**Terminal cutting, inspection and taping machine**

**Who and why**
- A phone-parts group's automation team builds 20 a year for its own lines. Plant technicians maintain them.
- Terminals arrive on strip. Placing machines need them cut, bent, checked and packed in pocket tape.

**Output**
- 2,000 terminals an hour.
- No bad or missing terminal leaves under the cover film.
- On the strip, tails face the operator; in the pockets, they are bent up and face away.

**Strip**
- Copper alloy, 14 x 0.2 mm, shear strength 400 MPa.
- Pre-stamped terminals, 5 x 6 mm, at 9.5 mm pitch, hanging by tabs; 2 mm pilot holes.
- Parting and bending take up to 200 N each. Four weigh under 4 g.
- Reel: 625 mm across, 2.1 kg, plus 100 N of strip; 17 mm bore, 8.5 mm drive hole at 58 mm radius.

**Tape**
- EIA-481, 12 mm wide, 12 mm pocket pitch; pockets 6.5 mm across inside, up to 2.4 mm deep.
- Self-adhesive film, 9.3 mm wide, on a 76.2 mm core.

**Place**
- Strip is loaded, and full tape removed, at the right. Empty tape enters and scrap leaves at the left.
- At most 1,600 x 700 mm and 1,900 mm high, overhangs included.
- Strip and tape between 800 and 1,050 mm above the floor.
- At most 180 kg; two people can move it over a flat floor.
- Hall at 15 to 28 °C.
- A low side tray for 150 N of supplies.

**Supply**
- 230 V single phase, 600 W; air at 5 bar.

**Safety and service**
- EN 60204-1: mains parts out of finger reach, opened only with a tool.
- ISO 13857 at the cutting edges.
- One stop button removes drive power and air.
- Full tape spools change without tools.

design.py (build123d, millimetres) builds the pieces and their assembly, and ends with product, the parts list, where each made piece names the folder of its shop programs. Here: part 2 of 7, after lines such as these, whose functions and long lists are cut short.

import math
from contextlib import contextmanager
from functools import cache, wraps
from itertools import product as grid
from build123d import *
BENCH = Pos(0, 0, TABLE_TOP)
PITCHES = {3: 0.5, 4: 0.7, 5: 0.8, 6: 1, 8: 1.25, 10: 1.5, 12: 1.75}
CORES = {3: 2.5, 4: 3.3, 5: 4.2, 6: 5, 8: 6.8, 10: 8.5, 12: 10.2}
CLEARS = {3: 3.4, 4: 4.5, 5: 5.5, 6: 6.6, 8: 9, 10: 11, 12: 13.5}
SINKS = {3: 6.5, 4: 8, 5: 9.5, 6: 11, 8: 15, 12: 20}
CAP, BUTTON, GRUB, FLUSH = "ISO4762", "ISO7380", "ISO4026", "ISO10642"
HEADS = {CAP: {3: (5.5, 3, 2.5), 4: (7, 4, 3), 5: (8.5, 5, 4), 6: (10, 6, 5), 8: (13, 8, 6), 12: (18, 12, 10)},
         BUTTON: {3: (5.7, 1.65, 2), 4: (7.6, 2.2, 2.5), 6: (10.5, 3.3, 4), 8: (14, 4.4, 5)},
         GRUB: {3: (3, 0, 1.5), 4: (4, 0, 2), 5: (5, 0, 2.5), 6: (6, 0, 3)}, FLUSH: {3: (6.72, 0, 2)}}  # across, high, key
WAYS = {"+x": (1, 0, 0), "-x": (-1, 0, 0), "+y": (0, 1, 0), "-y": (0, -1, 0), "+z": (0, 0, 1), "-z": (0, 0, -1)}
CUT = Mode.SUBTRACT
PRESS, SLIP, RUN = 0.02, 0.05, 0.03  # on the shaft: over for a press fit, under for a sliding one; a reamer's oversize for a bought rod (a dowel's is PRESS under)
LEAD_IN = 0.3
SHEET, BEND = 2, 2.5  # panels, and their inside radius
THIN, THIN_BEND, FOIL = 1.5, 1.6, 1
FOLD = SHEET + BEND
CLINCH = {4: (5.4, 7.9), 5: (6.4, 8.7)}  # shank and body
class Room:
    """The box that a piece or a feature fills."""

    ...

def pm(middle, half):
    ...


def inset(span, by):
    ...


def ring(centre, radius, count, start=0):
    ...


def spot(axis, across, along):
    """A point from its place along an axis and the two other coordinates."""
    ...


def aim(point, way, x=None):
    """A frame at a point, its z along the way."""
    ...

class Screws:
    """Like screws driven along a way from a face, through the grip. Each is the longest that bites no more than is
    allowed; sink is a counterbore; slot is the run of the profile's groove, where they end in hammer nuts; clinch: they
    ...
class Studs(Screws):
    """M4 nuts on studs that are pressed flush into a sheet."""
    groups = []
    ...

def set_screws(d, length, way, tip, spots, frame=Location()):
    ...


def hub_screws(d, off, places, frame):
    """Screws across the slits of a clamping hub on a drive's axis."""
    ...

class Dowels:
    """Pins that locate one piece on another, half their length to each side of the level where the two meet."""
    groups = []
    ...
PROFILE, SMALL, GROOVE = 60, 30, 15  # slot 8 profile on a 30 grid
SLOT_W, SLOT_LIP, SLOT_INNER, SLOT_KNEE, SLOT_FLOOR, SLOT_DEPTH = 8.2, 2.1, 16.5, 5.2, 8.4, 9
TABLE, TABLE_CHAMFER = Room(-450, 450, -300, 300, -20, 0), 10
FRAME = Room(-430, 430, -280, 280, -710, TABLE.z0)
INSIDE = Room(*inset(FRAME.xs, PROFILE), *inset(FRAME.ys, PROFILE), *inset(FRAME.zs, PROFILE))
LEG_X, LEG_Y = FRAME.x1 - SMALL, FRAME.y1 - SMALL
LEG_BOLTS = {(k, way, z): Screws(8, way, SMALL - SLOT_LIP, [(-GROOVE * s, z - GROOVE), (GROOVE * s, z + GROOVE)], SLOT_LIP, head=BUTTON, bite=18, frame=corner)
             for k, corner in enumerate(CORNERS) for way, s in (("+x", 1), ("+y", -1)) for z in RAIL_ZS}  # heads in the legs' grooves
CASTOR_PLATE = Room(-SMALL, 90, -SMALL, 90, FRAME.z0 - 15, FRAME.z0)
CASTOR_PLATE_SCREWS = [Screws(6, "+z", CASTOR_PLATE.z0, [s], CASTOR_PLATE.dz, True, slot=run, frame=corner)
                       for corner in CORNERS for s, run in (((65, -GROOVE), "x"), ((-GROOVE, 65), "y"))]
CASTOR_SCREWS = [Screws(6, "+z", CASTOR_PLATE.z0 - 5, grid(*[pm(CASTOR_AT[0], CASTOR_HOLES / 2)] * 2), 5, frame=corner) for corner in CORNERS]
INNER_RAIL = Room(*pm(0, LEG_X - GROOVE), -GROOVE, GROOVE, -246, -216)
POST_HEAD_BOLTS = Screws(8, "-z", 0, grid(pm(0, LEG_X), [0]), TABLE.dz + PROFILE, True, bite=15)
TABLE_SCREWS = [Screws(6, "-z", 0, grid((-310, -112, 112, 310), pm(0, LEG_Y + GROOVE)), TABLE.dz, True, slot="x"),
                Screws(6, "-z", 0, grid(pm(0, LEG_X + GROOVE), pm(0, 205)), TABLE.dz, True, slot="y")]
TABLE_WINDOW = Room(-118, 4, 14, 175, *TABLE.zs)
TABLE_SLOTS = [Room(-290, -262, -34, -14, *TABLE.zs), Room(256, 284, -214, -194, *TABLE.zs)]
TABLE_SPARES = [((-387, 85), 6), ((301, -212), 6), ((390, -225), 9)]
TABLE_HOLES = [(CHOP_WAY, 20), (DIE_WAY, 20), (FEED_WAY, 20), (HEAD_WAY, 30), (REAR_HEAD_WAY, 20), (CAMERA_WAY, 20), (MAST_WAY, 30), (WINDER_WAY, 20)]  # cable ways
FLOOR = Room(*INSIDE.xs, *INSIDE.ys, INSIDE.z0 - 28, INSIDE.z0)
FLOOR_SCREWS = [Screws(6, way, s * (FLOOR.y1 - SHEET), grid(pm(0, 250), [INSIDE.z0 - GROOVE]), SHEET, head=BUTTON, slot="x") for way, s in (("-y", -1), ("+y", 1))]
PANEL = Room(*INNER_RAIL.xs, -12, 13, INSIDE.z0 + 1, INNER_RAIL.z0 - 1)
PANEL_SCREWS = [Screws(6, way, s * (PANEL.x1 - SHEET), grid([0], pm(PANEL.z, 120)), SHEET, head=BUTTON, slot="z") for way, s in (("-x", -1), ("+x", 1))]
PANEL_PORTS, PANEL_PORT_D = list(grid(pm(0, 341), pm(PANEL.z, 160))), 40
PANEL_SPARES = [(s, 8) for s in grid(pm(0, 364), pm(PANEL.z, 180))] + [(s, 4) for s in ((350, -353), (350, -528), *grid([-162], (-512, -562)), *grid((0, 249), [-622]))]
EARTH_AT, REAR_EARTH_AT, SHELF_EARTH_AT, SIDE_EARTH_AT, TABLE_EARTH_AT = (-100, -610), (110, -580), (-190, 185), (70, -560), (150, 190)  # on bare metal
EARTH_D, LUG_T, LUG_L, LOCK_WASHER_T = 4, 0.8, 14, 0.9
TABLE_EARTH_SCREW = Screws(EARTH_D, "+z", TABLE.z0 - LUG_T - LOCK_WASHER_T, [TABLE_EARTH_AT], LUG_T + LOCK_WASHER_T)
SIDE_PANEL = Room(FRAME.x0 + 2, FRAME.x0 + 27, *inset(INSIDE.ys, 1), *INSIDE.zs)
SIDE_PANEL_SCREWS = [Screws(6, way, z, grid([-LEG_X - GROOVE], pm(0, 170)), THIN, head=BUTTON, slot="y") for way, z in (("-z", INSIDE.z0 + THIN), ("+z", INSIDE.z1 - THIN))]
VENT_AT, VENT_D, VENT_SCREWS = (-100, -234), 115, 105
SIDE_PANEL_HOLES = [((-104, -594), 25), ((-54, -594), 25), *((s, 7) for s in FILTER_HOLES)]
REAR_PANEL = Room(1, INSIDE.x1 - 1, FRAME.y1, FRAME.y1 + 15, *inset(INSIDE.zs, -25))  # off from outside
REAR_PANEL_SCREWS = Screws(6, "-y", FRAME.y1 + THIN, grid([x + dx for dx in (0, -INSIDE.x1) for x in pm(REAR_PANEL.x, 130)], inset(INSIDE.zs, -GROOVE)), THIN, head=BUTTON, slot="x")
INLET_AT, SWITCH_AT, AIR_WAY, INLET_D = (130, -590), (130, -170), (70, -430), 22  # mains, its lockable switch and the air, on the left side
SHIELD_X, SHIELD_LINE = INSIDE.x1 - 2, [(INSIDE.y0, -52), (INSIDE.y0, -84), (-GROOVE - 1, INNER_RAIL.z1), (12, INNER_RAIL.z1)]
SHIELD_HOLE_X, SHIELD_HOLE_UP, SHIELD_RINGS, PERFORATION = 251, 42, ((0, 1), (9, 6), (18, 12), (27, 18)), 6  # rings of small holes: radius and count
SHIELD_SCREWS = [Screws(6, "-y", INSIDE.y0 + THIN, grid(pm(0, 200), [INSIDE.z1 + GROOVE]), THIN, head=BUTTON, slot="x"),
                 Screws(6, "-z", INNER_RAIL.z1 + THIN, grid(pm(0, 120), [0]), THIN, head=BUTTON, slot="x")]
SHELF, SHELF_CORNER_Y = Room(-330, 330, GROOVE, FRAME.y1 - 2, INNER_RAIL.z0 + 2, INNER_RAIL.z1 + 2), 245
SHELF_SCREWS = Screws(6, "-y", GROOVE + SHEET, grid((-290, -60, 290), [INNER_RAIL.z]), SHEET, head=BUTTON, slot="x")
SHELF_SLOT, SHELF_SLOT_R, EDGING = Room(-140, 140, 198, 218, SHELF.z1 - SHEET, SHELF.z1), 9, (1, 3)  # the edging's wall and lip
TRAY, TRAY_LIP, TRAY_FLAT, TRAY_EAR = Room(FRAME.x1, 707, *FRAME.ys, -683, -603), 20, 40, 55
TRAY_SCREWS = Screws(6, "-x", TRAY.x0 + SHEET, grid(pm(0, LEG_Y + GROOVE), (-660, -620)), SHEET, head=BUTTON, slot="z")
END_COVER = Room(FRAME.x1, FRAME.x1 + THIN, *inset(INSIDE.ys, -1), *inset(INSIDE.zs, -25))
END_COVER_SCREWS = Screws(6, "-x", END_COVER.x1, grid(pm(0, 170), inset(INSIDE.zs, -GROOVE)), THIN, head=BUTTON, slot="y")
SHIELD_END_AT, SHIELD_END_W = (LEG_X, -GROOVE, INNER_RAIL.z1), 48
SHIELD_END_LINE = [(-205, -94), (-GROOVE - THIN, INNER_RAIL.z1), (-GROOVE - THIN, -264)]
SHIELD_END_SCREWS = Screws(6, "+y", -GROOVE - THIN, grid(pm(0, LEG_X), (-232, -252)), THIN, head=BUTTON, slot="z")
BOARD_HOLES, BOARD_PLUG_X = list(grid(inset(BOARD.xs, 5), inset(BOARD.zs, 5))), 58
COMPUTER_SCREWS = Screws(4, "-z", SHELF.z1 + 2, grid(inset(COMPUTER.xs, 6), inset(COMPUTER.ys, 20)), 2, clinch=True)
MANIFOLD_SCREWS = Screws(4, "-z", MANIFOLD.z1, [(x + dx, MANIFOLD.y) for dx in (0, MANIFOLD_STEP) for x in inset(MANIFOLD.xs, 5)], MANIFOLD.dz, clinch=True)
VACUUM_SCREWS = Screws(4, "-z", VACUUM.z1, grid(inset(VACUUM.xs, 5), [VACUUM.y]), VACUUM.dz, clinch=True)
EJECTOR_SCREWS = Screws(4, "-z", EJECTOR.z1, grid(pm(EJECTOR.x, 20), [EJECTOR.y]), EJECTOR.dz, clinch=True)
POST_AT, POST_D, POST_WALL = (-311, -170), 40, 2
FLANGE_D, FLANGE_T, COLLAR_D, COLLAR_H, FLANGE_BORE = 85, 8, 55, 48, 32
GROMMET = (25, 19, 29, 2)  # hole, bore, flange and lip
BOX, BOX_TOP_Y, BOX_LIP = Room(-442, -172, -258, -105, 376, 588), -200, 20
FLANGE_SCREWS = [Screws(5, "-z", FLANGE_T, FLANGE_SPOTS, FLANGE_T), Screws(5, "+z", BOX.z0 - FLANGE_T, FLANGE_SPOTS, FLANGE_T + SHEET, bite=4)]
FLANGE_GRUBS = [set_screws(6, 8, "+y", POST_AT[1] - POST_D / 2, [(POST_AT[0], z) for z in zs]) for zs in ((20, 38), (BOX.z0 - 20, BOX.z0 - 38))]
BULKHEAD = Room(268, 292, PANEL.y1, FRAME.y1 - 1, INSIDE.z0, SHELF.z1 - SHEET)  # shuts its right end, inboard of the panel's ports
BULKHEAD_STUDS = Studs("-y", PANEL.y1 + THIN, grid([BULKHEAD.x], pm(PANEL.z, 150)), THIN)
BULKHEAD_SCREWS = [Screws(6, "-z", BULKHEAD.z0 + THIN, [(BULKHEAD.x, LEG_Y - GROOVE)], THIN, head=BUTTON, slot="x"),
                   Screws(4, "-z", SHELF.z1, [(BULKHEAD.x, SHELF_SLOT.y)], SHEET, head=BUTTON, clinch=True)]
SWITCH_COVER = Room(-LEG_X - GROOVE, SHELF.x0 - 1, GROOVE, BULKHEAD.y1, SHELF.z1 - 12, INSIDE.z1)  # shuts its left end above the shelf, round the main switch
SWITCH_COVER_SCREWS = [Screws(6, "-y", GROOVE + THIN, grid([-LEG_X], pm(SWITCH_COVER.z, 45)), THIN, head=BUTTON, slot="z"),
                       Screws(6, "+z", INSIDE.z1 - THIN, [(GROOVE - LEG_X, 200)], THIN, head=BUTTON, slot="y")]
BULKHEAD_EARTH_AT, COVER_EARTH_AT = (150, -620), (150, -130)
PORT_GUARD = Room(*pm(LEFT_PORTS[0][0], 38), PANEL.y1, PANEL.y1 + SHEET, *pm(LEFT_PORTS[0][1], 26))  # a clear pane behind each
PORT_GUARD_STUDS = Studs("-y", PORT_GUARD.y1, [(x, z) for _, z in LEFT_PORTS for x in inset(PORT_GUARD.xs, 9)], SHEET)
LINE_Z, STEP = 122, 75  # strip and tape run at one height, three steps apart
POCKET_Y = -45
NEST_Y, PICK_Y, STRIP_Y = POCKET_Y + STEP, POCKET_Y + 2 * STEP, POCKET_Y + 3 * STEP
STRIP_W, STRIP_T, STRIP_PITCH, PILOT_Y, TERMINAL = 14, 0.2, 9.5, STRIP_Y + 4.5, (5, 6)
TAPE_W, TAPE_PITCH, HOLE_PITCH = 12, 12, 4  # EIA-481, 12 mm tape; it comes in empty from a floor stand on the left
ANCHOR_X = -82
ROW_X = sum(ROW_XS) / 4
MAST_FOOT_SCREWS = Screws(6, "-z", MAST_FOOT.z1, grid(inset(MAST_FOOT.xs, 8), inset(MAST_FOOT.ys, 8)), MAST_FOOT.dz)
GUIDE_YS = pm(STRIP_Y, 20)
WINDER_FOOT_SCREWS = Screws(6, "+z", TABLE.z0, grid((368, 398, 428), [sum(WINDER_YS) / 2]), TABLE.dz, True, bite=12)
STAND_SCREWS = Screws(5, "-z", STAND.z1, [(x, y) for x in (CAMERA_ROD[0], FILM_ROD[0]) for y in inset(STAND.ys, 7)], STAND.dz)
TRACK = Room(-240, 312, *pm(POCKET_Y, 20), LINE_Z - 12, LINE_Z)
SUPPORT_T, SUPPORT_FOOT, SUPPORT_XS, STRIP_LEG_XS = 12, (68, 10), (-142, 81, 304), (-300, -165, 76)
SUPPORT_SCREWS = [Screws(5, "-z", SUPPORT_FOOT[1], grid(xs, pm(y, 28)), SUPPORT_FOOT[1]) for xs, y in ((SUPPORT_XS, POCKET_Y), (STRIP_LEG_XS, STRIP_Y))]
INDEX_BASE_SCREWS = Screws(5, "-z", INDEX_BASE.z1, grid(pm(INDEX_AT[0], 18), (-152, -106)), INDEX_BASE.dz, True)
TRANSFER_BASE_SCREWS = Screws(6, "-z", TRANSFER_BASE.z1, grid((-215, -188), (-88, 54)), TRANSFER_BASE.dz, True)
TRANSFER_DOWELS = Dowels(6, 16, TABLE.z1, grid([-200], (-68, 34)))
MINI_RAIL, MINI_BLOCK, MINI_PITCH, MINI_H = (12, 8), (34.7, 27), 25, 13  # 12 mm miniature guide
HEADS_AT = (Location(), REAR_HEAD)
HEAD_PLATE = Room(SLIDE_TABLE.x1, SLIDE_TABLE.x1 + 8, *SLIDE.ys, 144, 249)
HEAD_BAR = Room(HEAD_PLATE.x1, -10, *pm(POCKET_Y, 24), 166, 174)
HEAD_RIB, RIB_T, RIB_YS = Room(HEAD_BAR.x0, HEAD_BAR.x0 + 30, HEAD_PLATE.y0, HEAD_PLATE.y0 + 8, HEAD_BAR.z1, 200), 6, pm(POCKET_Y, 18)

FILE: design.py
RIB_SCREWS = [[Screws(3, "-z", HEAD_RIB.z0 + RIB_T, grid([HEAD_RIB.x1 - 5], RIB_YS), RIB_T, bite=6, frame=h),
               Screws(3, "-x", HEAD_RIB.x0 + RIB_T, grid(RIB_YS, [HEAD_RIB.z1 - 5]), RIB_T, bite=6, frame=h)] for h in HEADS_AT]
EDGE_HOLE, HEAD_EDGE_ZS, STIFFENER_EDGE_ZS, NEST_EDGE_XS = (3, 3), (214, 244), (24, 52, 79), (ROW_X + 6, ROW_X + 36)  # spare holes: across and deep, and their places
TUBE_COMB = HEAD_PLATE.but(y0=HEAD_PLATE.y1, y1=HEAD_PLATE.y1 + 23, z1=HEAD_BAR.z0)  # grips the lines where their free loop ends
COMB_HOLES = list(grid([TUBE_COMB.y0 + 4 + 5 * k for k in range(4)], pm(TUBE_COMB.z, 2.5)))
COMB_SCREWS = [Screws(3, "-y", TUBE_COMB.y1, grid([TUBE_COMB.x], pm(TUBE_COMB.z, 7.5)), TUBE_COMB.dy, frame=h) for h in HEADS_AT]
# Every nozzle slides in its seat against a spring, 1.4 to 3.2 N; a pin across its flat keeps it in and keeps it from turning
NOZZLE_D, NOZZLE_IN, NOZZLE_OUT, NOZZLE_GIVE, NOZZLE_FLAT, NOZZLE_TIP, NOZZLE_BORE = 4, 8, 7.5, 4, 1.3, (2.6, 3), 1.6
NOZZLE_SPRING, KEEPER, KEEPER_DEEP = (0.3, 3.6, 7, 10), (2, 12), 2.5  # wire, outside, fitted, free
KEEPER_OFF = NOZZLE_FLAT + SLIP + KEEPER[0] / 2
KEEPER_REACH = round(math.sqrt((KEEPER[0] / 2) ** 2 - (KEEPER_OFF - (NOZZLE_D - RUN) / 2) ** 2), 2)
NOZZLE_FLAT_SPAN = (-KEEPER_DEEP - KEEPER_REACH, NOZZLE_GIVE - KEEPER_DEEP + KEEPER_REACH)
TIP_Z, BARB_Z = LINE_Z - 3.5, 139  # the tips go 0.7 past a terminal in the nest, and 1.1 to 1.5 past one in its pocket
NOSE_Z, NOSE_YS = TIP_Z + NOZZLE_OUT, pm(POCKET_Y, KEEPER[1] / 2)
# The cylinder shuts the plates, and draws them apart, by slotted links that lie just above the plane of the rods
PITCH_STROKE = 4 * (TAPE_PITCH - STRIP_PITCH)
PITCH_PLATE = Room(*pm(ANCHOR_X, (STRIP_PITCH - PRESS) / 2), *pm(POCKET_Y, 20), 133, 163)
PITCH_XS = [ANCHOR_X + k * TAPE_PITCH for k in range(5)]
PITCH_Z, PITCH_ROD_Z, PITCH_ROD_YS, PITCH_ROD_D, PITCH_BUSH = 150, 153, pm(POCKET_Y, 14), 5, (8, 8)
PITCH_LINK_W, PITCH_LINK_T = 6.5, 3
LINK_WINDOW = Room(*PITCH_PLATE.xs, *pm(POCKET_Y, 5.5), PITCH_ROD_Z, PITCH_ROD_Z + 2 * PITCH_LINK_T + 0.4)
PITCH_LINK_ZS = (LINK_WINDOW.z0 + 0.1, LINK_WINDOW.z0 + 0.2 + PITCH_LINK_T)
LIMIT_BLOCK = PITCH_PLATE.but(x0=PITCH_PLATE.x0 - 9, x1=PITCH_PLATE.x0, z1=HEAD_BAR.z0)
LIMIT_STEP = LIMIT_BLOCK.dx + STRIP_PITCH + 4 * TAPE_PITCH
LIMIT_SCREWS = [Screws(4, "-z", HEAD_BAR.z1, grid((LIMIT_BLOCK.x, LIMIT_BLOCK.x + LIMIT_STEP), pm(POCKET_Y, 7)), HEAD_BAR.dz, True, bite=6.5, frame=h) for h in HEADS_AT]
ANCHOR_SCREW = Screws(4, "+x", LIMIT_BLOCK.x0, [(POCKET_Y, PITCH_Z)], LIMIT_BLOCK.dx)
PITCH_ROD_L, PITCH_PIN_D, PITCH_PIN_L = 70, 3, 10
PIN_CYLINDER = (28, 14, 28, 8.5, 9)  # wide, thick, long, screws off the axis, rod out
PITCH_DRIVE = aim((LIMIT_BLOCK.x1 + LIMIT_STEP, POCKET_Y, PITCH_Z), "-x")
PITCH_CYLINDER_SCREWS = Screws(3, "+z", -PIN_CYLINDER[2], grid(pm(0, PIN_CYLINDER[3]), [0]), PIN_CYLINDER[2], bite=7, frame=PITCH_DRIVE)
NOZZLE_BLOCK = LIMIT_BLOCK.but(x1=LIMIT_BLOCK.x1 + LIMIT_STEP, y0=POCKET_Y - 12, y1=POCKET_Y + 12)

# ---------------------------------------------------------------- turn module, which is down
TURN_AT, TURN_LIFT = (ROW_X, (PICK_Y + STRIP_Y) / 2), 50
UPPER_PLATE = Room(*pm(ROW_X, 45), 18, 162, 39, 47)
LOWER_PLATE = UPPER_PLATE.but(y0=22, y1=170, z0=14, z1=22)
NEST = UPPER_PLATE.but(y1=NEST_Y + 12, z0=UPPER_PLATE.z1, z1=LINE_Z - TURN_LIFT)
TURN_ARM = Room(*pm(ROW_X, 20), PICK_Y - 6, STRIP_Y + 6, UPPER_PLATE.z1 + 0.5, UPPER_PLATE.z1 + 8.5)
TURN_RIB_Z, TURN_ROWS = LINE_Z - TURN_LIFT - NOZZLE_OUT, (PICK_Y, STRIP_Y)  # raised, the nozzles touch the strip from below
BED_DEPTH, BED_PLAY, BED_LEAD_IN, TAIL_ROOM, TOOTH_R = 3, 0.4, 0.8, 0.3, 1.6
SPACER_SPOTS = list(grid(pm(ROW_X, 37), (62, 154)))
SPACER_SCREWS = Screws(4, "-z", UPPER_PLATE.z1, SPACER_SPOTS, UPPER_PLATE.z1 - LOWER_PLATE.z1, True, bite=7.5)
NEST_SCREWS = Screws(4, "-z", NEST.z1, grid(pm(ROW_X, 36), [NEST_Y]), NEST.dz, True, bite=7.5)
NEST_DOWELS = Dowels(4, 12, NEST.z0, grid(pm(ROW_X, 26), [NEST_Y]))
VANE_D, VANE_L, VANE_PILOT, VANE_SHAFT, TURN_FLAT, BUSH_D = 50, 40, 16, (8, 20), 5.5, 19
VANE_SCREWS = Screws(4, "-z", LOWER_PLATE.z1, ring(TURN_AT, 19, 3, 90), LOWER_PLATE.dz, True)
VANE_SWITCHES = Room(*pm(ROW_X, 8), *pm(TURN_AT[1] - VANE_D / 2, 4), LOWER_PLATE.z0 - 36, LOWER_PLATE.z0 - 16)
# Each row's gallery leads to a barb beside the axis, so that its tube only twists as the arm turns
TURN_GALLERY_Z, TURN_BARB_YS, TURN_TUBE_WAYS = TURN_ARM.z0 + 3.2, pm(TURN_AT[1], 11), list(grid([ROW_X - 40], (97, 104)))
ROW_PLUGS = [set_screws(3, 3, way, x + 3 * sum(WAYS[way]), [(y, TURN_GALLERY_Z)]) for way, x, y in zip(("-x", "+x"), TURN_ARM.xs[::-1], TURN_ROWS)]
END_PLUGS = [set_screws(4, 4, way, y + 4 * sum(WAYS[way]), [(ROW_X, TURN_GALLERY_Z)]) for way, y in zip(("+y", "-y"), TURN_ARM.ys)]
# At each end the dog lands on a shock absorber, which is screwed in until the shaft's flat stands square, and locked
TURN_DOG_Z, TURN_DOG_D, TURN_HUB_D, TURN_SHOCK_XS = 30, 4, 26, pm(ROW_X, 26)
TURN_STOP = Room(*pm(ROW_X, 35), 116, 128, LOWER_PLATE.z1, UPPER_PLATE.z0 - 1)
TURN_STOP_SCREWS = Screws(4, "-z", TURN_STOP.z1, grid(pm(ROW_X, 14), [TURN_STOP.y]), TURN_STOP.dz, 7)
TURN_GRUBS = [set_screws(4, 6, "+y", TURN_AT[1] - 3.5, [(ROW_X, TURN_DOG_Z)]), set_screws(4, 6, "-x", ROW_X + TURN_FLAT, [(TURN_AT[1], TURN_ARM.z)])]
LIFT_RODS, LIFT_ROD, LIFT_AT = list(grid(pm(ROW_X, 26), [42])), (10, 185), (ROW_X, 88)
LIFT_BASE = Room(*pm(ROW_X, 82), 16, 112, TABLE.z0 - 12, TABLE.z0)
LIFT_BASE_SCREWS = Screws(6, "+z", LIFT_BASE.z0, grid(inset(LIFT_BASE.xs, 9), inset(LIFT_BASE.ys, 14)), LIFT_BASE.dz)
LIFT_DOWELS = Dowels(6, 16, TABLE.z0, grid(inset(LIFT_BASE.xs, 9), [LIFT_BASE.y]))
LIFT_ROD_SCREWS = Screws(5, "-z", LOWER_PLATE.z1, LIFT_RODS, LOWER_PLATE.dz, bite=10)
# The lift ends on the cylinder's own cushioned cap, in line with its push; the joint's stud and a lock nut set its height
LIFT_STUD, LIFT_NUT = (-10, 5), (6, 10, 3)  # from and to, over the rod's end; thread, across flats and high
BUSH_SCREWS = Screws(4, "+z", LIFT_BASE.z0 - 6, [s for at in LIFT_RODS for s in ring(at, 14.5, 2, 90)], 6)
# Bore, stroke, across, long, holes, rod, rod out. Lift and die: ISO 21287; chopper: the CQ2 / ACQ pattern.
LIFT_CYLINDER, DIE_CYLINDER, CHOP_CYLINDER = (25, TURN_LIFT, 40, 89, 26, 10, 6), (80, 20, 96, 74, 72, 20, 10), (50, 15, 64, 55.5, 50, 20, 8)
LIFT_CYLINDER_SCREWS = Screws(5, "-z", LIFT_BASE.z1, grid(*(pm(c, LIFT_CYLINDER[4] / 2) for c in LIFT_AT)), LIFT_BASE.dz, True)
LIFT_JOINT_SCREW = Screws(6, "-z", LOWER_PLATE.z1, [LIFT_AT], LOWER_PLATE.dz)

# ---------------------------------------------------------------- die
DIE_TOP = Room(-132, 46, 130, 230, 195, 209)
DIE_WALL = DIE_TOP.but(y0=218, z0=0, z1=DIE_TOP.z0)
DIE_CHEEK = DIE_WALL.but(x1=DIE_TOP.x0 + 12, y0=150, y1=DIE_WALL.y0)
DIE_THROAT, DIE_CHEEK_STEP = 200, DIE_TOP.dx - DIE_CHEEK.dx
DIE_CHEEK_XS = (DIE_CHEEK.x, DIE_CHEEK.x + DIE_CHEEK_STEP)
DIE_PLATE = DIE_TOP.but(y0=160, y1=196, z0=LINE_Z - 16, z1=LINE_Z)
DIE_POSTS, DIE_POST_D, RAM_BUSH_D, POST_PLAY = list(grid(pm(ROW_X, 46), [204])), 12, 16, 0.01
# The bushes float in the ram's bare, degreased seats, and are bonded with oil-proof retaining compound (Loctite 638). It cures with the bushes
# on their posts, and the ram on parallels on its own die plate, the punch entered over foil; ram and die plate then stay a pair
BOND_LINE = 0.1
RAM_SEAT_D = RAM_BUSH_D + 2 * BOND_LINE
RAM = Room(ROW_X - 58, 24, 166, 216, 164, 194)
GUIDE_POST = [(DIE_POST_D + PRESS, 0, DIE_PLATE.dz), (DIE_POST_D, DIE_PLATE.dz, RAM.z1 - DIE_PLATE.z0)]  # across, from, to
# Each tooth clamps a terminal on the sprung nozzle under it, shears its tabs, wipes its tail up over the eased front edge, and pushes it past the land.
# The four take 800 N of 2,500. A nozzle gives 2.7 of its 4 mm, and holds the terminal flat with 6 N mm against the tail's 3.6.
PUNCH, PUNCH_L = Room(*pm(ROW_X, 34), *pm(STRIP_Y, 12), 151, RAM.z0), 11.5
DIE_LAND, DIE_PLAY, DIE_RELIEF, WIPE_EDGE = 1, 0.03, 0.8, 0.3  # 7.5% of the strip a side; windows, post seats and teeth are spark-cut after hardening
STRIPPER = Room(*inset(DIE_PLATE.xs, DIE_CHEEK.dx), 163, 196, LINE_Z, LINE_Z + 8)
CHANNEL_W, CHANNEL_H, MOUTH = STRIP_W + 0.3, 0.5, (24, 2.5, 14)  # each tunnel's mouth: wide, high and long
PILOTS, PILOT_D = list(grid(pm(ROW_X, 2 * STRIP_PITCH), [PILOT_Y])), 2
PILOT = (4, 2, 28)  # its head's seat, and its length
DIE_POST_GRUBS = set_screws(4, 6, "-y", DIE_POSTS[0][1] + DIE_POST_D / 2, [(x, DIE_PLATE.z) for x, _ in DIE_POSTS])
DIE_FOOT_SCREWS = Screws(6, "+z", TABLE.z0, grid(DIE_CHEEK_XS, (160, 205)), TABLE.dz)
DIE_DOWELS = Dowels(6, 16, TABLE.z1, grid(DIE_CHEEK_XS, [182]))
DIE_WALL_SCREWS = Screws(5, "-y", DIE_WALL.y1, grid(DIE_CHEEK_XS, (40, 100, 165)), DIE_WALL.dy, True)
DIE_TOP_SCREWS = Screws(6, "-z", DIE_TOP.z1, [(x, 209) for x in DIE_CHEEK_XS] + [(x, DIE_WALL.y) for x in (-116, 2, 28)], DIE_TOP.dz)
DIE_PLATE_SCREWS = Screws(5, "-z", LINE_Z, grid(DIE_CHEEK_XS, (167, 189)), DIE_PLATE.dz, True)
DIE_CYLINDER_SCREWS = Screws(8, "-z", DIE_TOP.z1 + DIE_CYLINDER[3], grid(*(pm(c, DIE_CYLINDER[4] / 2) for c in (ROW_X, STRIP_Y))), DIE_CYLINDER[3], True)
RAM_SCREW = Screws(12, "+z", RAM.z0, [(ROW_X, STRIP_Y)], DIE_TOP.z1 - DIE_CYLINDER[6] - RAM.z0, True, bite=18)
PUNCH_SCREWS = Screws(5, "+z", PUNCH.z0, grid(pm(ROW_X, 27.5), [STRIP_Y - 3]), PUNCH.dz, True)
STRIPPER_SCREWS = Screws(4, "-z", STRIPPER.z1, grid(pm(ROW_X, 28), (168, 191)), STRIPPER.dz, True)
# The punch is entered in the die over foil, and its dowel holes are then reamed together with the ram's.
PUNCH_DOWELS = Dowels(4, 12, RAM.z0, grid(pm(ROW_X, 28), [STRIP_Y + 7.5]))
STRIPPER_DOWELS = Dowels(4, 12, LINE_Z, grid(pm(ROW_X, 42), [168]))
DIE_GUARD = Room(*inset(DIE_TOP.xs, -SHEET), DIE_PLATE.y0 - 4, DIE_WALL.y0 - 2, LINE_Z + 5, DIE_TOP.z0 - 1)  # clear
DIE_GUARD_SCREWS = [Screws(4, way, x, grid([209], (137, 152)), SHEET, head=BUTTON) for way, x in zip(("+x", "-x"), DIE_GUARD.xs)]
# While the guard is off, this block stands on the stripper, right of the punch, and holds the ram up. Otherwise it is kept on the table.
RAM_BLOCK = Room(150, 172, 245, 269, 0, RAM.z0 - STRIPPER.z1 - 1)
RAM_BLOCK_SCREW = Screws(4, "-z", RAM_BLOCK.z1, [(RAM_BLOCK.x, RAM_BLOCK.y)], RAM_BLOCK.dz, 10)

# ---------------------------------------------------------------- strip rails and feeder
CHOP_X = -356
STRIP_IN, STRIP_OUT = (Room(x0, x1, *GUIDE_YS, *TRACK.zs) for x0, x1 in ((DIE_TOP.x1 + 0.5, 98), (CHOP_X + 20.5, DIE_TOP.x0 - 0.5)))
STRIP_COVER_T = 4
STRIP_RAIL_SCREWS = Screws(4, "-z", LINE_Z, grid(STRIP_LEG_XS, pm(STRIP_Y, 13)), TRACK.dz, True)
STRIP_COVER_SCREWS = [Screws(3, "-z", LINE_Z + STRIP_COVER_T, spots, STRIP_COVER_T, head=BUTTON)
                      for spots in ([*grid([55], pm(STRIP_Y, 15)), (91, STRIP_Y - 15)], grid((-325, -215, -143), pm(STRIP_Y, 15)))]
FEELER = Room(79, 210, *pm(STRIP_Y + 13, 4.5), LINE_Z + STRIP_COVER_T, 138.5)
FEELER_NOSE = FEELER.but(x0=FEELER.x1 - 24, z0=LINE_Z - 10)  # reaches down beside the sagging strip, inside the guide
FEELER_ROD, FEELER_ROD_D, FEELER_ROD_L = (FEELER.x1 - 10, LINE_Z + 0.5), 4, 30  # if the loop runs out, the strip rises against it and stops the feed
FEELER_SCREWS = Screws(3, "-z", FEELER.z1, grid((84, 94), [FEELER.y]), FEELER.z1 - LINE_Z, bite=6)
FEELER_GRUB = set_screws(4, 8, "-x", FEELER_ROD[0] + FEELER_ROD_D / 2, [(FEELER.y, FEELER_ROD[1])])
FEED_BASE = Room(-315, -136, 215, 298, 0, 12)
FEED_AT, FEED_LEAD, FEED_RANGE, FEED_SERVO = (266, 48), 4, (-1, 39), (60, 100, 50, 11, 70)
FEED_PIN_X, FEED_ARM_T = PILOTS[0][0] - 19 * STRIP_PITCH, 15  # over a pilot hole
FEED_PIN_D, FEED_PIN_L, FEED_BUSH = 8, 12, (10, 15)  # the bush takes the strip's drag
FEED_PLATE = Room(FEED_BASE.x1 - 12, FEED_BASE.x1, *pm(FEED_AT[0], 32), FEED_BASE.z1, 80)
FEED_DRIVE = aim((FEED_BASE.x1, *FEED_AT), "-x")
FEED_COUPLING, BALL_NUT_D = (34, 16, 46, FEED_SERVO[3], 6), 22
FEED_HUB_SCREWS = hub_screws(FEED_COUPLING[0], 11, inset(FEED_COUPLING[1:3], 5), FEED_DRIVE)
FEED_RAIL = Pos(-253, 231, FEED_BASE.z1)
SLIDER = Room(FEED_PIN_X + FEED_ARM_T / 2, FEED_PIN_X + FEED_ARM_T / 2 + 26, 217, 286, FEED_BASE.z1 + MINI_H, 68)
# An overrun ends on a urethane ring at each end of the screw, in line with the nut, so that the guide takes none of it.
FEED_STOP, FEED_WASHER, NUT_FLANGE_T = (9.7, 20, 12), (5.3, 15, 1.2), 6
FEED_STOP_XS = (SLIDER.x1 + NUT_FLANGE_T - FEED_RANGE[0] + FEED_STOP[2], SLIDER.x0 - FEED_RANGE[1])
SCREW_END_X = FEED_STOP_XS[1] - FEED_STOP[2]
FEED_SUPPORT = Room(FEED_STOP_XS[0] + 0.5, FEED_STOP_XS[0] + 20.5, *pm(FEED_AT[0], 21), FEED_BASE.z1, 62)
FEED_END_SCREW = Screws(5, "+x", SCREW_END_X - FEED_WASHER[2], [FEED_AT], FEED_WASHER[2], bite=9)
FEED_SWITCH_XS = (SLIDER.x1 - 1, SLIDER.x0 - 4 * STRIP_PITCH + 1)  # home, and the far limit
FEED_SWITCH = Room(*pm(FEED_SWITCH_XS[0], 6), 250, 277, FEED_BASE.z1, SLIDER.z0 - 0.5)
FEED_SWITCH_SCREWS = Screws(3, "-z", FEED_SWITCH.z1, grid(FEED_SWITCH_XS, (265, 272)), FEED_SWITCH.dz, True, bite=5.5)
FEED_ARM = Room(SLIDER.x0 - FEED_ARM_T, SLIDER.x0, PILOT_Y - 15, 245, SLIDER.z0 + 2, 158)
FEED_NOSE_Z = LINE_Z + STRIP_COVER_T + 2
FEED_PIN_DRIVE = aim((FEED_ARM.x, PILOT_Y, FEED_ARM.z1), "-z", "+y")
FEED_BASE_SCREWS = Screws(6, "-z", FEED_BASE.z1, [(-305, 250), (-305, 289), (-165, 232), (-165, 289)], FEED_BASE.dz, True)
FEED_PLATE_SCREWS = Screws(5, "+z", 0, grid([FEED_PLATE.x], pm(FEED_AT[0], 14)), FEED_BASE.dz, True, bite=6)
FEED_SERVO_SCREWS = Screws(4, "+z", -7, ring((0, 0), FEED_SERVO[4] / 2, 4, 45), 7, frame=FEED_DRIVE)
FEED_SUPPORT_SCREWS = Screws(5, "-z", FEED_SUPPORT.z1, grid([FEED_SUPPORT.x], pm(FEED_AT[0], 16)), FEED_SUPPORT.dz, bite=10)
FEED_RAIL_SCREWS = Screws(3, "-z", MINI_RAIL[1], grid([(k - 2) * MINI_PITCH for k in range(5)], [0]), MINI_RAIL[1], 4.5, frame=FEED_RAIL)
SLIDER_SCREWS = Screws(3, "-z", SLIDER.z0 + 22, grid(pm(SLIDER.x, 7.5), pm(FEED_RAIL.position.Y, 10)), 22, bite=3)
BALL_NUT_SCREWS = Screws(3, "-x", SLIDER.x1 + NUT_FLANGE_T, ring(FEED_AT, 15, 4, 45), NUT_FLANGE_T)
FEED_ARM_SCREWS = Screws(4, "+x", FEED_ARM.x0, grid([FEED_RAIL.position.Y], (33, 42)), FEED_ARM.dx, True)
FEED_CYLINDER_SCREWS = Screws(3, "+z", -PIN_CYLINDER[2], grid(pm(0, PIN_CYLINDER[3]), [0]), PIN_CYLINDER[2], bite=7, frame=FEED_PIN_DRIVE)
SCREW_COVER = FEED_BASE.but(y0=FEED_ARM.y1 + 2, y1=FEED_BASE.y1 + THIN, z0=1, z1=FEED_PLATE.z1 + 2 + THIN)
SCREW_COVER_SCREWS = Screws(4, "-y", SCREW_COVER.y1, grid(pm(FEED_BASE.x - 9, 45), [FEED_BASE.z]), THIN, head=BUTTON)

# ---------------------------------------------------------------- chopper
CHOP_BASE = Room(*pm(CHOP_X, 36), 112, 248, 0, 14)
CHOP_DECK = Room(*pm(CHOP_X, 32), *pm(STRIP_Y, 32), CHOP_BASE.z1 + CHOP_CYLINDER[3], CHOP_BASE.z1 + CHOP_CYLINDER[3] + 8)
# The blade cuts through the window that a terminal has left: 640 N of 980. The faces that it slides on are bare.
# It is screwed on its rod first; the slideway then goes over it, and lifts off again in one piece, its gap still set.
BLADE, BLADE_RAKE = Room(*pm(CHOP_X, 8 - PRESS), *pm(STRIP_Y, 11 - SLIP), CHOP_DECK.z1, 114), 25
CHOP_CHEEK = Room(*pm(CHOP_X, 8), STRIP_Y - 23, STRIP_Y - 11, CHOP_DECK.z1, 148)
CHEEK_YS = pm(STRIP_Y, STRIP_Y - CHOP_CHEEK.y)
CHOP_INLET = Room(CHOP_CHEEK.x1, CHOP_CHEEK.x1 + 12, *inset(CHEEK_YS, -CHOP_CHEEK.dy / 2), CHOP_DECK.z1 + CHOP_CYLINDER[1] + 1.5, CHOP_CHEEK.z1)
SHEAR_ANGLE = 2  # the inlet's slit leans, so that the blade also parts the whole lead of a new strip, from one edge to the other
CHOP_OUTLET = CHOP_INLET.but(x0=CHOP_CHEEK.x0 - 14, x1=CHOP_CHEEK.x0, z1=110)
CHUTE_FRAME, CHUTE_L, CHUTE_W, CHUTE_H = Pos(CHOP_OUTLET.x1, STRIP_Y, CHOP_OUTLET.z1) * Rot(0, -BLADE_RAKE, 0), 216, 26, 12
CHOP_BASE_SCREWS = Screws(6, "-z", CHOP_BASE.z1, grid(pm(CHOP_X, 25), inset(CHOP_BASE.ys, 12)), CHOP_BASE.dz, True)
CHOP_BOLTS = Screws(6, "-z", CHOP_DECK.z1, grid(*(pm(c, CHOP_CYLINDER[4] / 2) for c in (CHOP_X, STRIP_Y))), CHOP_DECK.z1 - CHOP_BASE.z1)
CHOP_CHEEK_SCREWS = Screws(4, "+z", CHOP_DECK.z0, grid([CHOP_X], CHEEK_YS), CHOP_DECK.dz, True)
CHOP_INLET_SCREWS = Screws(5, "-x", CHOP_INLET.x1, grid(CHEEK_YS, (111, 132)), CHOP_INLET.dx, True)
CHOP_OUTLET_SCREWS = Screws(4, "+x", CHOP_OUTLET.x0, grid(CHEEK_YS, [98.5]), CHOP_OUTLET.dx)
CHUTE_SCREWS = Screws(3, "-z", SHEET, grid([-9.5], pm(0, 4.5)), SHEET, head=FLUSH, bite=4, frame=CHUTE_FRAME)
# The guard's flap dips into the chute and leaves a slot of 7 mm, 50 from the edge (ISO 13857).
CHOP_GUARD = Room(CHOP_X - 42, CHOP_INLET.x1, *inset(CHOP_INLET.ys, -2 * SHEET), 105, CHOP_CHEEK.z1 + SHEET)  # clear
CHOP_GUARD_SCREWS = Screws(3, "-z", CHOP_GUARD.z1, grid([CHOP_X], CHEEK_YS), SHEET, head=BUTTON, bite=4)


# ================================================================ features
class Drawing:
    """The datum, the tapped holes and the flares of the piece in hand."""
    datum, threads, flares = Vector(), [], []


def piece(make):
    @cache
    @wraps(make)
    def drawn(*sizes):
        Drawing.datum, Drawing.threads, Drawing.flares = Vector(), [], []
        part = make(*sizes)
        part.threads, part.flares = Drawing.threads, Drawing.flares
        return part
    return drawn


def datum_of(where):
    return Vector(where.x, where.y, where.z0) if isinstance(where, Room) else Vector(*where)


@contextmanager
def about(where):
    """Features take bench sizes; the piece's origin is this point, or the middle of this room's underside."""
    Drawing.datum = datum_of(where)
    with Locations(-Drawing.datum):
        yield


def at(where, dx=0, dy=0, dz=0, frame=Location()):
    return BENCH * frame * Pos(datum_of(where) + Vector(dx, dy, dz))


def outline(axis, corners, along):
    """A face square to the axis; a corner's third number is its radius."""
    points = [spot(axis, c[:2], along) for c in corners]
    runs = []
    for k, corner in enumerate(corners):
        p, r = points[k], corner[2] if len(corner) > 2 else 0
        a, b = (points[k - 1] - p).normalized(), (points[(k + 1) % len(points)] - p).normalized()
        half = math.radians(a.get_angle(b)) / 2
        runs.append((p + a * r / math.tan(half), p + (a + b).normalized() * (r / math.sin(half) - r), p + b * r / math.tan(half)) if r else (p,))
    edges = [Edge.make_three_point_arc(*run) for run in runs if len(run) == 3]
    edges += [Edge.make_line(a[-1], b[0]) for a, b in zip(runs, runs[1:] + runs[:1]) if (a[-1] - b[0]).length > 1e-5]
    return Face(Wire(edges))


def prism(axis, corners, span, mode=Mode.ADD, frame=Location()):
    add(frame * Solid.extrude(outline(axis, corners, span[0]), spot(axis, (0, 0), span[1] - span[0])), mode=mode)


def oblong(us, vs, r=0):
    return [(us[0], vs[0], r), (us[1], vs[0], r), (us[1], vs[1], r), (us[0], vs[1], r)]


def block(room, r=0, axis="z", mode=Mode.ADD, frame=Location()):
    """A box, its edges along the axis rounded."""
    spans = dict(x=room.xs, y=room.ys, z=room.zs)
    span = spans.pop(axis)
    prism(axis, oblong(*spans.values(), r), span, mode, frame)


def pocket(room, r=0, axis="z", frame=Location()):
    block(room, r, axis, CUT, frame)


def barrel(axis, spots, d, span, mode=Mode.ADD, frame=Location()):
    spots = [spots] if isinstance(spots, tuple) else spots
    add([frame * aim(spot(axis, s, min(span)), "+" + axis) * Solid.make_cylinder(d / 2, abs(span[1] - span[0])) for s in spots], mode=mode)


def bore(axis, spots, d, span, frame=Location()):
    barrel(axis, spots, d, span, CUT, frame)

def turned(axis, centre, profile, mode=Mode.ADD):
    """A closed profile of (diameter, place along the axis), revolved."""
    face = Face(Wire.make_polygon([(d / 2, 0, z) for d, z in profile]))
    add(aim(spot(axis, centre, 0), "+" + axis) * Solid.revolve(face, 360, Axis.Z), mode=mode)


def seat(axis, spots, d, span):
    """A bore that fits, with a lead-in at the start of its span."""
    bore(axis, spots, d, span)
    for s in [spots] if isinstance(spots, tuple) else spots:
        deep = span[0] + math.copysign(LEAD_IN, span[1] - span[0])
        turned(axis, s, [(0, span[0]), (d + 2 * LEAD_IN, span[0]), (d, deep), (0, deep)], CUT)


def drilled(axis, spots, d, span):
    """A blind hole from the start of its span, ending in the drill's point."""
    mouth, floor = span
    for s in [spots] if isinstance(spots, tuple) else spots:
        turned(axis, s, [(0, mouth), (d, mouth), (d, floor), (0, floor + math.copysign(0.3 * d, floor - mouth))], CUT)


def edge_holes(spots, front):
    drilled("y", list(spots), EDGE_HOLE[0], (front, front + EDGE_HOLE[1]))


def flare(xs, ys, face, tip, angle=90):
    """A lead-in round a line or a rectangle: the cut of a pointed mill whose tip runs there, at that height."""
    levels = (face, tip + math.copysign(0.02, face - tip))
    radii = [abs(z - tip) * math.tan(math.radians(angle / 2)) for z in levels]
    add(Solid.make_loft([outline("z", oblong(inset(xs, -r), inset(ys, -r), r), z).outer_wire() for r, z in zip(radii, levels)], ruled=True), mode=CUT)
    corners = dict.fromkeys(c[:2] for c in oblong(xs, ys))
    Drawing.flares.append((angle, "+Z" if face > tip else "-Z", [tuple(Vector(*c, tip) - Drawing.datum) for c in corners]))


def steps(rows, hole=0, edge=0.5):
    """The profile of a shaft from rows of (diameter, from, to), its ends chamfered."""
    line = [p for d, a, b in rows for p in ((d, a), (d, b))]
    (d0, z0), (d1, z1) = line[0], line[-1]
    return [(hole, z0), (d0 - 2 * edge, z0), (d0, z0 + edge), *line[1:-1], (d1, z1 - edge), (d1 - 2 * edge, z1), (hole, z1)]


def sleeve(axis, centre, d, hole, span, edge=0.5):
    turned(axis, centre, steps([(d, *span)], hole, edge))


def folded(axis, line, span, t=SHEET, r=BEND):
    """Sheet along a line, lying to its left, bent to the inside radius r."""
    ways = [(Vector(*b) - Vector(*a)).normalized() for a, b in zip(line, line[1:])]
    near, far = [], []
    for p, a, b in zip(line, ways[:1] + ways, ways + ways[-1:]):
        turn = a.cross(b).Z
        q = Vector(*p) + Vector(-a.Y - b.Y, a.X + b.X) * t / (1 + a.dot(b))
        near.append((*p, 0 if abs(turn) < 1e-6 else r + t * (turn > 0)))
        far.append((q.X, q.Y, 0 if abs(turn) < 1e-6 else r + t * (turn < 0)))
    prism(axis, near + far[::-1], span)


def mouths(groups, frame):
    """The groups' mouths that lie at the piece in hand; frame: the one that the piece is drawn in, if not theirs."""
    box = BuildPart._get_context().part.bounding_box()
    for g in groups:
        for mouth in g.mouths:
            mouth = mouth if frame is None else frame.inverse() * g.frame * mouth
            ends = [(mouth * Pos(0, 0, z)).position - Drawing.datum for z in (0, g.sink + g.length)]
            if all(min(a, b) < hi and max(a, b) > lo for a, b, lo, hi in zip(*ends, box.min, box.max)):
                yield g, mouth


def shank(mouth, d, start, end):
    return mouth * Pos(0, 0, start) * Solid.make_cylinder(d / 2, end - start)


def holes(*groups, frame=None, d=None):
    """Clearance holes, with their counterbores."""
    found = list(mouths(groups, frame))
    add([shank(m, d or CLEARS[g.d], 0, g.grip) for g, m in found], mode=CUT)
    if sunk := [shank(m, SINKS[g.d], 0, g.sink) for g, m in found if g.sink]:
        add(sunk, mode=CUT)
    if cones := [m * Solid.make_cone(r, g.d / 2, r - g.d / 2) for g, m in found if g.head == FLUSH for r in [HEADS[FLUSH][g.d][0] / 2]]:
        add(cones, mode=CUT)


def clinch_holes(*groups):
    add([shank(m, CLINCH[g.d][0] if g.clinch else g.d, g.grip, g.grip + SHEET) for g, m in list(mouths(groups, None))], mode=CUT)


def thread(mouth, d, start, end, through=False, pitch=None):
    add(shank(mouth, d, start, end), mode=CUT)
    if not through:
        add(shank(mouth, CORES[d], end, end + math.ceil(2 * PITCHES[d])), mode=CUT)
    ends = [[round(v, 3) for v in (mouth * Pos(0, 0, z)).position - Drawing.datum] for z in (start, end)]
    Drawing.threads.append({"male": False, "d": d, "pitch": pitch or PITCHES[d], "from": ends[0], "to": ends[1]})


def taps(*groups, through=0, frame=None):
    """Tapped holes: blind, or through a wall so thick."""
    for g, mouth in list(mouths(groups, frame)):
        if g.head == GRUB:
            thread(mouth, g.d, g.length - through, g.length + 1, True)
        else:
            thread(mouth, g.d, g.grip, g.grip + (through or math.ceil(g.bite + 1.5 * PITCHES[g.d])), through)


def male(d, start, end, pitch=None):
    Drawing.threads.append({"male": True, "d": d, "pitch": pitch or PITCHES[d], "from": [0, 0, start], "to": [0, 0, end]})


ON_BENCH, ORIGIN = Location(), (0, 0)


# ================================================================ frame and cabinet
def slotted(across, length):
    """Slot 8 profile along z."""
    half = across / 2
    grooves = pm(0, GROOVE) if across > SMALL else [0]
    side = [(SLOT_W / 2, -1), (SLOT_W / 2, SLOT_LIP), (SLOT_INNER / 2, SLOT_LIP), (SLOT_INNER / 2, SLOT_KNEE), (SLOT_FLOOR / 2, SLOT_DEPTH)]
    arm = [(27.5, -4.8), (27.5, 4.8), (23.7, 4.8), (19, 9), (12, 9), (9, 12), (9, 19), (4.8, 23.7)]
    with BuildSketch(mode=Mode.PRIVATE) as section:
        RectangleRounded(across, across, 2)
        for turn, u in grid((0, 90, 180, 270), grooves):
            add(Rot(0, 0, turn) * outline("z", [(u + w, half - z) for w, z in side + [(-w, z) for w, z in side[::-1]]], 0), mode=CUT)
        with Locations(*grid(grooves, grooves)):
            Circle(CORES[8] / 2, mode=CUT)
        if across > SMALL:
            add(outline("z", [tuple(Vector(*p).rotate(Axis.Z, turn))[:2] for turn in (0, 90, 180, 270) for p in arm], 0), mode=CUT)
    extrude(section.sketch, length, dir=(0, 0, 1))


def end_threads(spots, length=None):
    for s in spots:
        thread(aim((*s, 0), "+z"), 8, 0, 20, True)
        if length:
            thread(aim((*s, length), "-z"), 8, 0, 20, True)


PROFILE_CORES = list(grid(pm(0, GROOVE), pm(0, GROOVE)))
KEY_HOLE = 6


@piece
def make_leg():
    with BuildPart() as p:
        slotted(PROFILE, FRAME.dz)
        for (k, way, z), bolts in LEG_BOLTS.items():
            if k == 0:  # the key reaches each bolt through the leg
                add([Pos(0, 0, -FRAME.z0) * shank(m, KEY_HOLE, SLOT_LIP - PROFILE, 0) for m in bolts.mouths], mode=CUT)
    return p.part


@piece
def make_long_rail():
    with BuildPart() as p:
        slotted(PROFILE, INSIDE.dx)
        end_threads(PROFILE_CORES, INSIDE.dx)
    return p.part


@piece
def make_side_rail():
    with BuildPart() as p:
        slotted(PROFILE, INSIDE.dy)
        end_threads(PROFILE_CORES, INSIDE.dy)
        bore("y", (0, INSIDE.dy / 2), CLEARS[8], pm(0, SMALL))
    return p.part


@piece
def make_inner_post():
    with BuildPart() as p:
        slotted(SMALL, INSIDE.dz)
        end_threads([ORIGIN], INSIDE.dz)
        bore("x", (0, INNER_RAIL.z - INSIDE.z0), KEY_HOLE, pm(0, GROOVE))
    return p.part


@piece
def make_inner_rail():
    with BuildPart() as p:
        slotted(SMALL, INNER_RAIL.dx)
        end_threads([ORIGIN], INNER_RAIL.dx)
    return p.part


@piece
def make_castor_plate():
    with BuildPart() as p, about(CASTOR_PLATE):
        block(CASTOR_PLATE)
        holes(*CASTOR_PLATE_SCREWS[:2])
        taps(CASTOR_SCREWS[0], through=CASTOR_PLATE.dz)
    return p.part


@piece
def make_table():
    c = TABLE_CHAMFER
    with BuildPart() as p, about(TABLE):
        prism("z", [(sx * (TABLE.x1 - a), sy * (TABLE.y1 - b)) for sx, sy in ((1, 1), (-1, 1), (-1, -1), (1, -1)) for a, b in ((0, c), (c, 0))[::sx * sy]], TABLE.zs)
        for opening in (TABLE_WINDOW, *TABLE_SLOTS):
            pocket(opening, 8)
        for centre, d in (*TABLE_HOLES, *TABLE_SPARES, (POST_AT, 22)):
            bore("z", centre, d, TABLE.zs)
        for pins in (TRANSFER_DOWELS, LIFT_DOWELS, DIE_DOWELS):
            bore("z", pins.spots, pins.tight, TABLE.zs)
        holes(*TABLE_SCREWS, POST_HEAD_BOLTS, DIE_FOOT_SCREWS, WINDER_FOOT_SCREWS)
        taps(FLANGE_SCREWS[0], MAST_FOOT_SCREWS, STAND_SCREWS, *SUPPORT_SCREWS, INDEX_BASE_SCREWS, TRANSFER_BASE_SCREWS,
             LIFT_BASE_SCREWS, FEED_BASE_SCREWS, CHOP_BASE_SCREWS, TABLE_EARTH_SCREW, RAM_BLOCK_SCREW)
    return p.part


def channel(us, back, tips):
    """The line of a U for folded(): its back, and its two tips."""
    line = [(us[0], tips), (us[0], back), (us[1], back), (us[1], tips)]
    return line if tips > back else line[::-1]


def swapped(line):
    return [(v, u) for u, v in line][::-1]


@piece
def make_floor_panel():
    with BuildPart() as p, about(FLOOR):
        folded("x", channel(FLOOR.ys, FLOOR.z1, FLOOR.z0), inset(FLOOR.xs, 0.5))
        holes(*FLOOR_SCREWS)
    return p.part


@piece
def make_electrical_panel():
    with BuildPart() as p, about(PANEL):
        folded("z", channel(PANEL.xs, PANEL.y1, PANEL.y0), inset(PANEL.zs, FOLD))
        folded("x", swapped(channel(PANEL.zs, PANEL.y1, PANEL.y0 + 12)), inset(PANEL.xs, FOLD))
        bore("y", PANEL_PORTS, PANEL_PORT_D, (PANEL.y1 - SHEET, PANEL.y1))
        for centre, d in PANEL_SPARES:
            bore("y", centre, d, (PANEL.y1 - SHEET, PANEL.y1))
        bore("y", BOARD_HOLES, 4.2, (PANEL.y1 - SHEET, PANEL.y1))
        bore("y", EARTH_AT, EARTH_D, (PANEL.y1 - SHEET, PANEL.y1))
        holes(*PANEL_SCREWS)
        clinch_holes(*Studs.groups)
    return p.part


@piece
def make_side_panel():
    with BuildPart() as p, about(SIDE_PANEL):
        folded("y", swapped(channel(SIDE_PANEL.zs, SIDE_PANEL.x0, SIDE_PANEL.x1)), SIDE_PANEL.ys, THIN, THIN_BEND)
        for centre, d in ((VENT_AT, VENT_D), *SIDE_PANEL_HOLES, *((s, CLEARS[4]) for s in grid(*(pm(c, VENT_SCREWS / 2) for c in VENT_AT)))):
            bore("x", centre, d, SIDE_PANEL.xs)
        for centre, d in ((INLET_AT, INLET_D + 0.3), (SWITCH_AT, INLET_D + 0.3), (AIR_WAY, GROMMET[0]), (SIDE_EARTH_AT, EARTH_D)):
            bore("x", centre, d, SIDE_PANEL.xs)
        pocket(SIDE_PANEL.but(x0=-LEG_X - GROOVE - 1, y0=-GROOVE - 2, y1=GROOVE + 2))  # for the inner post
        holes(*SIDE_PANEL_SCREWS)
    return p.part


@piece
def make_rear_panel():
    with BuildPart() as p, about(REAR_PANEL):
        folded("z", channel(REAR_PANEL.xs, *REAR_PANEL.ys), REAR_PANEL.zs, THIN, THIN_BEND)
        bore("y", REAR_EARTH_AT, EARTH_D, REAR_PANEL.ys)
        holes(REAR_PANEL_SCREWS)
    return p.part


@piece
def make_drip_shield():
    (y0, z0), (y1, z1) = SHIELD_LINE[1:3]
    slope = Pos(0, y1, z1) * Rot(math.degrees(math.atan2(z1 - z0, y1 - y0)), 0, 0)
    with BuildPart() as p, about((0, 0, INNER_RAIL.z1)):
        folded("x", SHIELD_LINE, pm(0, SHIELD_X), THIN, THIN_BEND)
        bore("z", [s for x in pm(0, SHIELD_HOLE_X) for r, count in SHIELD_RINGS for s in ring((x, -SHIELD_HOLE_UP), r, count)], PERFORATION, (-1, 3), slope)
        holes(*SHIELD_SCREWS)
    return p.part


@piece
def make_shelf():
    with BuildPart() as p, about(SHELF):
        folded("x", [(SHELF.y1, SHELF.z1 - 12), (SHELF.y1, SHELF.z1), (SHELF.y0, SHELF.z1), (SHELF.y0, SHELF.z0)], SHELF.xs)
        pocket(SHELF_SLOT, SHELF_SLOT_R)
        pocket(SHELF.but(x0=BULKHEAD.x1, x1=INSIDE.x1, y0=SHELF_CORNER_Y, y1=REAR_PANEL.y1), SHEET)
        bore("z", SHELF_EARTH_AT, EARTH_D, SHELF.zs)
        holes(SHELF_SCREWS, BULKHEAD_SCREWS[1])
        clinch_holes(COMPUTER_SCREWS, MANIFOLD_SCREWS, VACUUM_SCREWS, EJECTOR_SCREWS)
    return p.part


@piece
def make_bulkhead():
    b = BULKHEAD
    with BuildPart() as p, about(b):
        folded("y", swapped(channel(b.zs, *b.xs)), inset(SHELF.ys, FOLD + 1), THIN, THIN_BEND)
        folded("z", swapped(channel(b.ys, *b.xs)), inset(PANEL.zs, FOLD), THIN, THIN_BEND)
        bore("x", BULKHEAD_EARTH_AT, EARTH_D, b.xs)
        holes(BULKHEAD_STUDS, BULKHEAD_SCREWS[0])
        clinch_holes(BULKHEAD_SCREWS[1])
    return p.part


@piece
def make_switch_cover():
    c = SWITCH_COVER
    with BuildPart() as p, about(c):
        folded("z", [(c.x0, c.y0), (c.x1, c.y0), (c.x1, c.y1)], (c.z0, c.z1 - FOLD), THIN, THIN_BEND)
        folded("y", [(c.x1, c.z), (c.x1, c.z1), (3 - LEG_X, c.z1)], (c.y0 + FOLD, INSIDE.y1 - 1), THIN, THIN_BEND)
        bore("x", COVER_EARTH_AT, EARTH_D, c.xs)
        holes(*SWITCH_COVER_SCREWS)
    return p.part


@piece
def make_port_guard():
    with BuildPart() as p, about(PORT_GUARD):
        block(PORT_GUARD, 5, "y")
        holes(PORT_GUARD_STUDS)
    return p.part


@piece
def make_end_cover():
    c = END_COVER
    with BuildPart() as p, about(c):
        block(c, 2, "x")
        bore("x", list(grid(range(-192, 193, 16), range(-190, -100, 16))), PERFORATION, c.xs)
        holes(END_COVER_SCREWS)
    return p.part


@piece
def make_shield_end():
    with BuildPart() as p, about(SHIELD_END_AT):
        folded("x", SHIELD_END_LINE, pm(LEG_X, SHIELD_END_W / 2), THIN, THIN_BEND)
        holes(SHIELD_END_SCREWS)
    return p.part


@piece
def make_side_tray():
    lip = TRAY.z0 + TRAY_LIP
    with BuildPart() as p, about(TRAY):
        folded("x", channel(TRAY.ys, TRAY.z0, TRAY.z1), inset(TRAY.xs, FOLD))
        prism("y", [(TRAY.x0 + TRAY_FLAT, TRAY.z1), (TRAY.x1 - TRAY_FLAT, lip), (TRAY.x1, lip), (TRAY.x1, TRAY.z1)], TRAY.ys, CUT)
        folded("y", [(TRAY.x, TRAY.z0), (TRAY.x1, TRAY.z0), (TRAY.x1, lip)], inset(TRAY.ys, FOLD))
        for s in (1, -1):
            ear = [(TRAY.x0 + TRAY_LIP, s * TRAY.y1), (TRAY.x0, s * TRAY.y1), (TRAY.x0, s * (TRAY.y1 - TRAY_EAR))]
            folded("z", ear[::s], (TRAY.z0 + FOLD + SHEET, TRAY.z1))
        holes(TRAY_SCREWS)
    return p.part


# ================================================================ operator box
@piece
def make_post_flange():
    with BuildPart() as p, about((*POST_AT, 0)):
        turned("z", POST_AT, steps([(FLANGE_D, 0, FLANGE_T), (COLLAR_D, FLANGE_T, COLLAR_H)], FLANGE_BORE))
        bore("z", POST_AT, POST_D + 0.2, (FLANGE_T, COLLAR_H))
        holes(FLANGE_SCREWS[0])
        taps(FLANGE_GRUBS[0], through=(COLLAR_D - POST_D) / 2)
    return p.part


@piece
def make_post():
    with BuildPart() as p:
        Cylinder(POST_D / 2, BOX.z0 - 2 * FLANGE_T, align=(Align.CENTER, Align.CENTER, Align.MIN))
        Hole(POST_D / 2 - POST_WALL)
    return p.part


BOX_LINE = [(BOX.y1, BOX.z1), (BOX_TOP_Y, BOX.z1), (BOX.y0, BOX.z0), (BOX.y1, BOX.z0)]
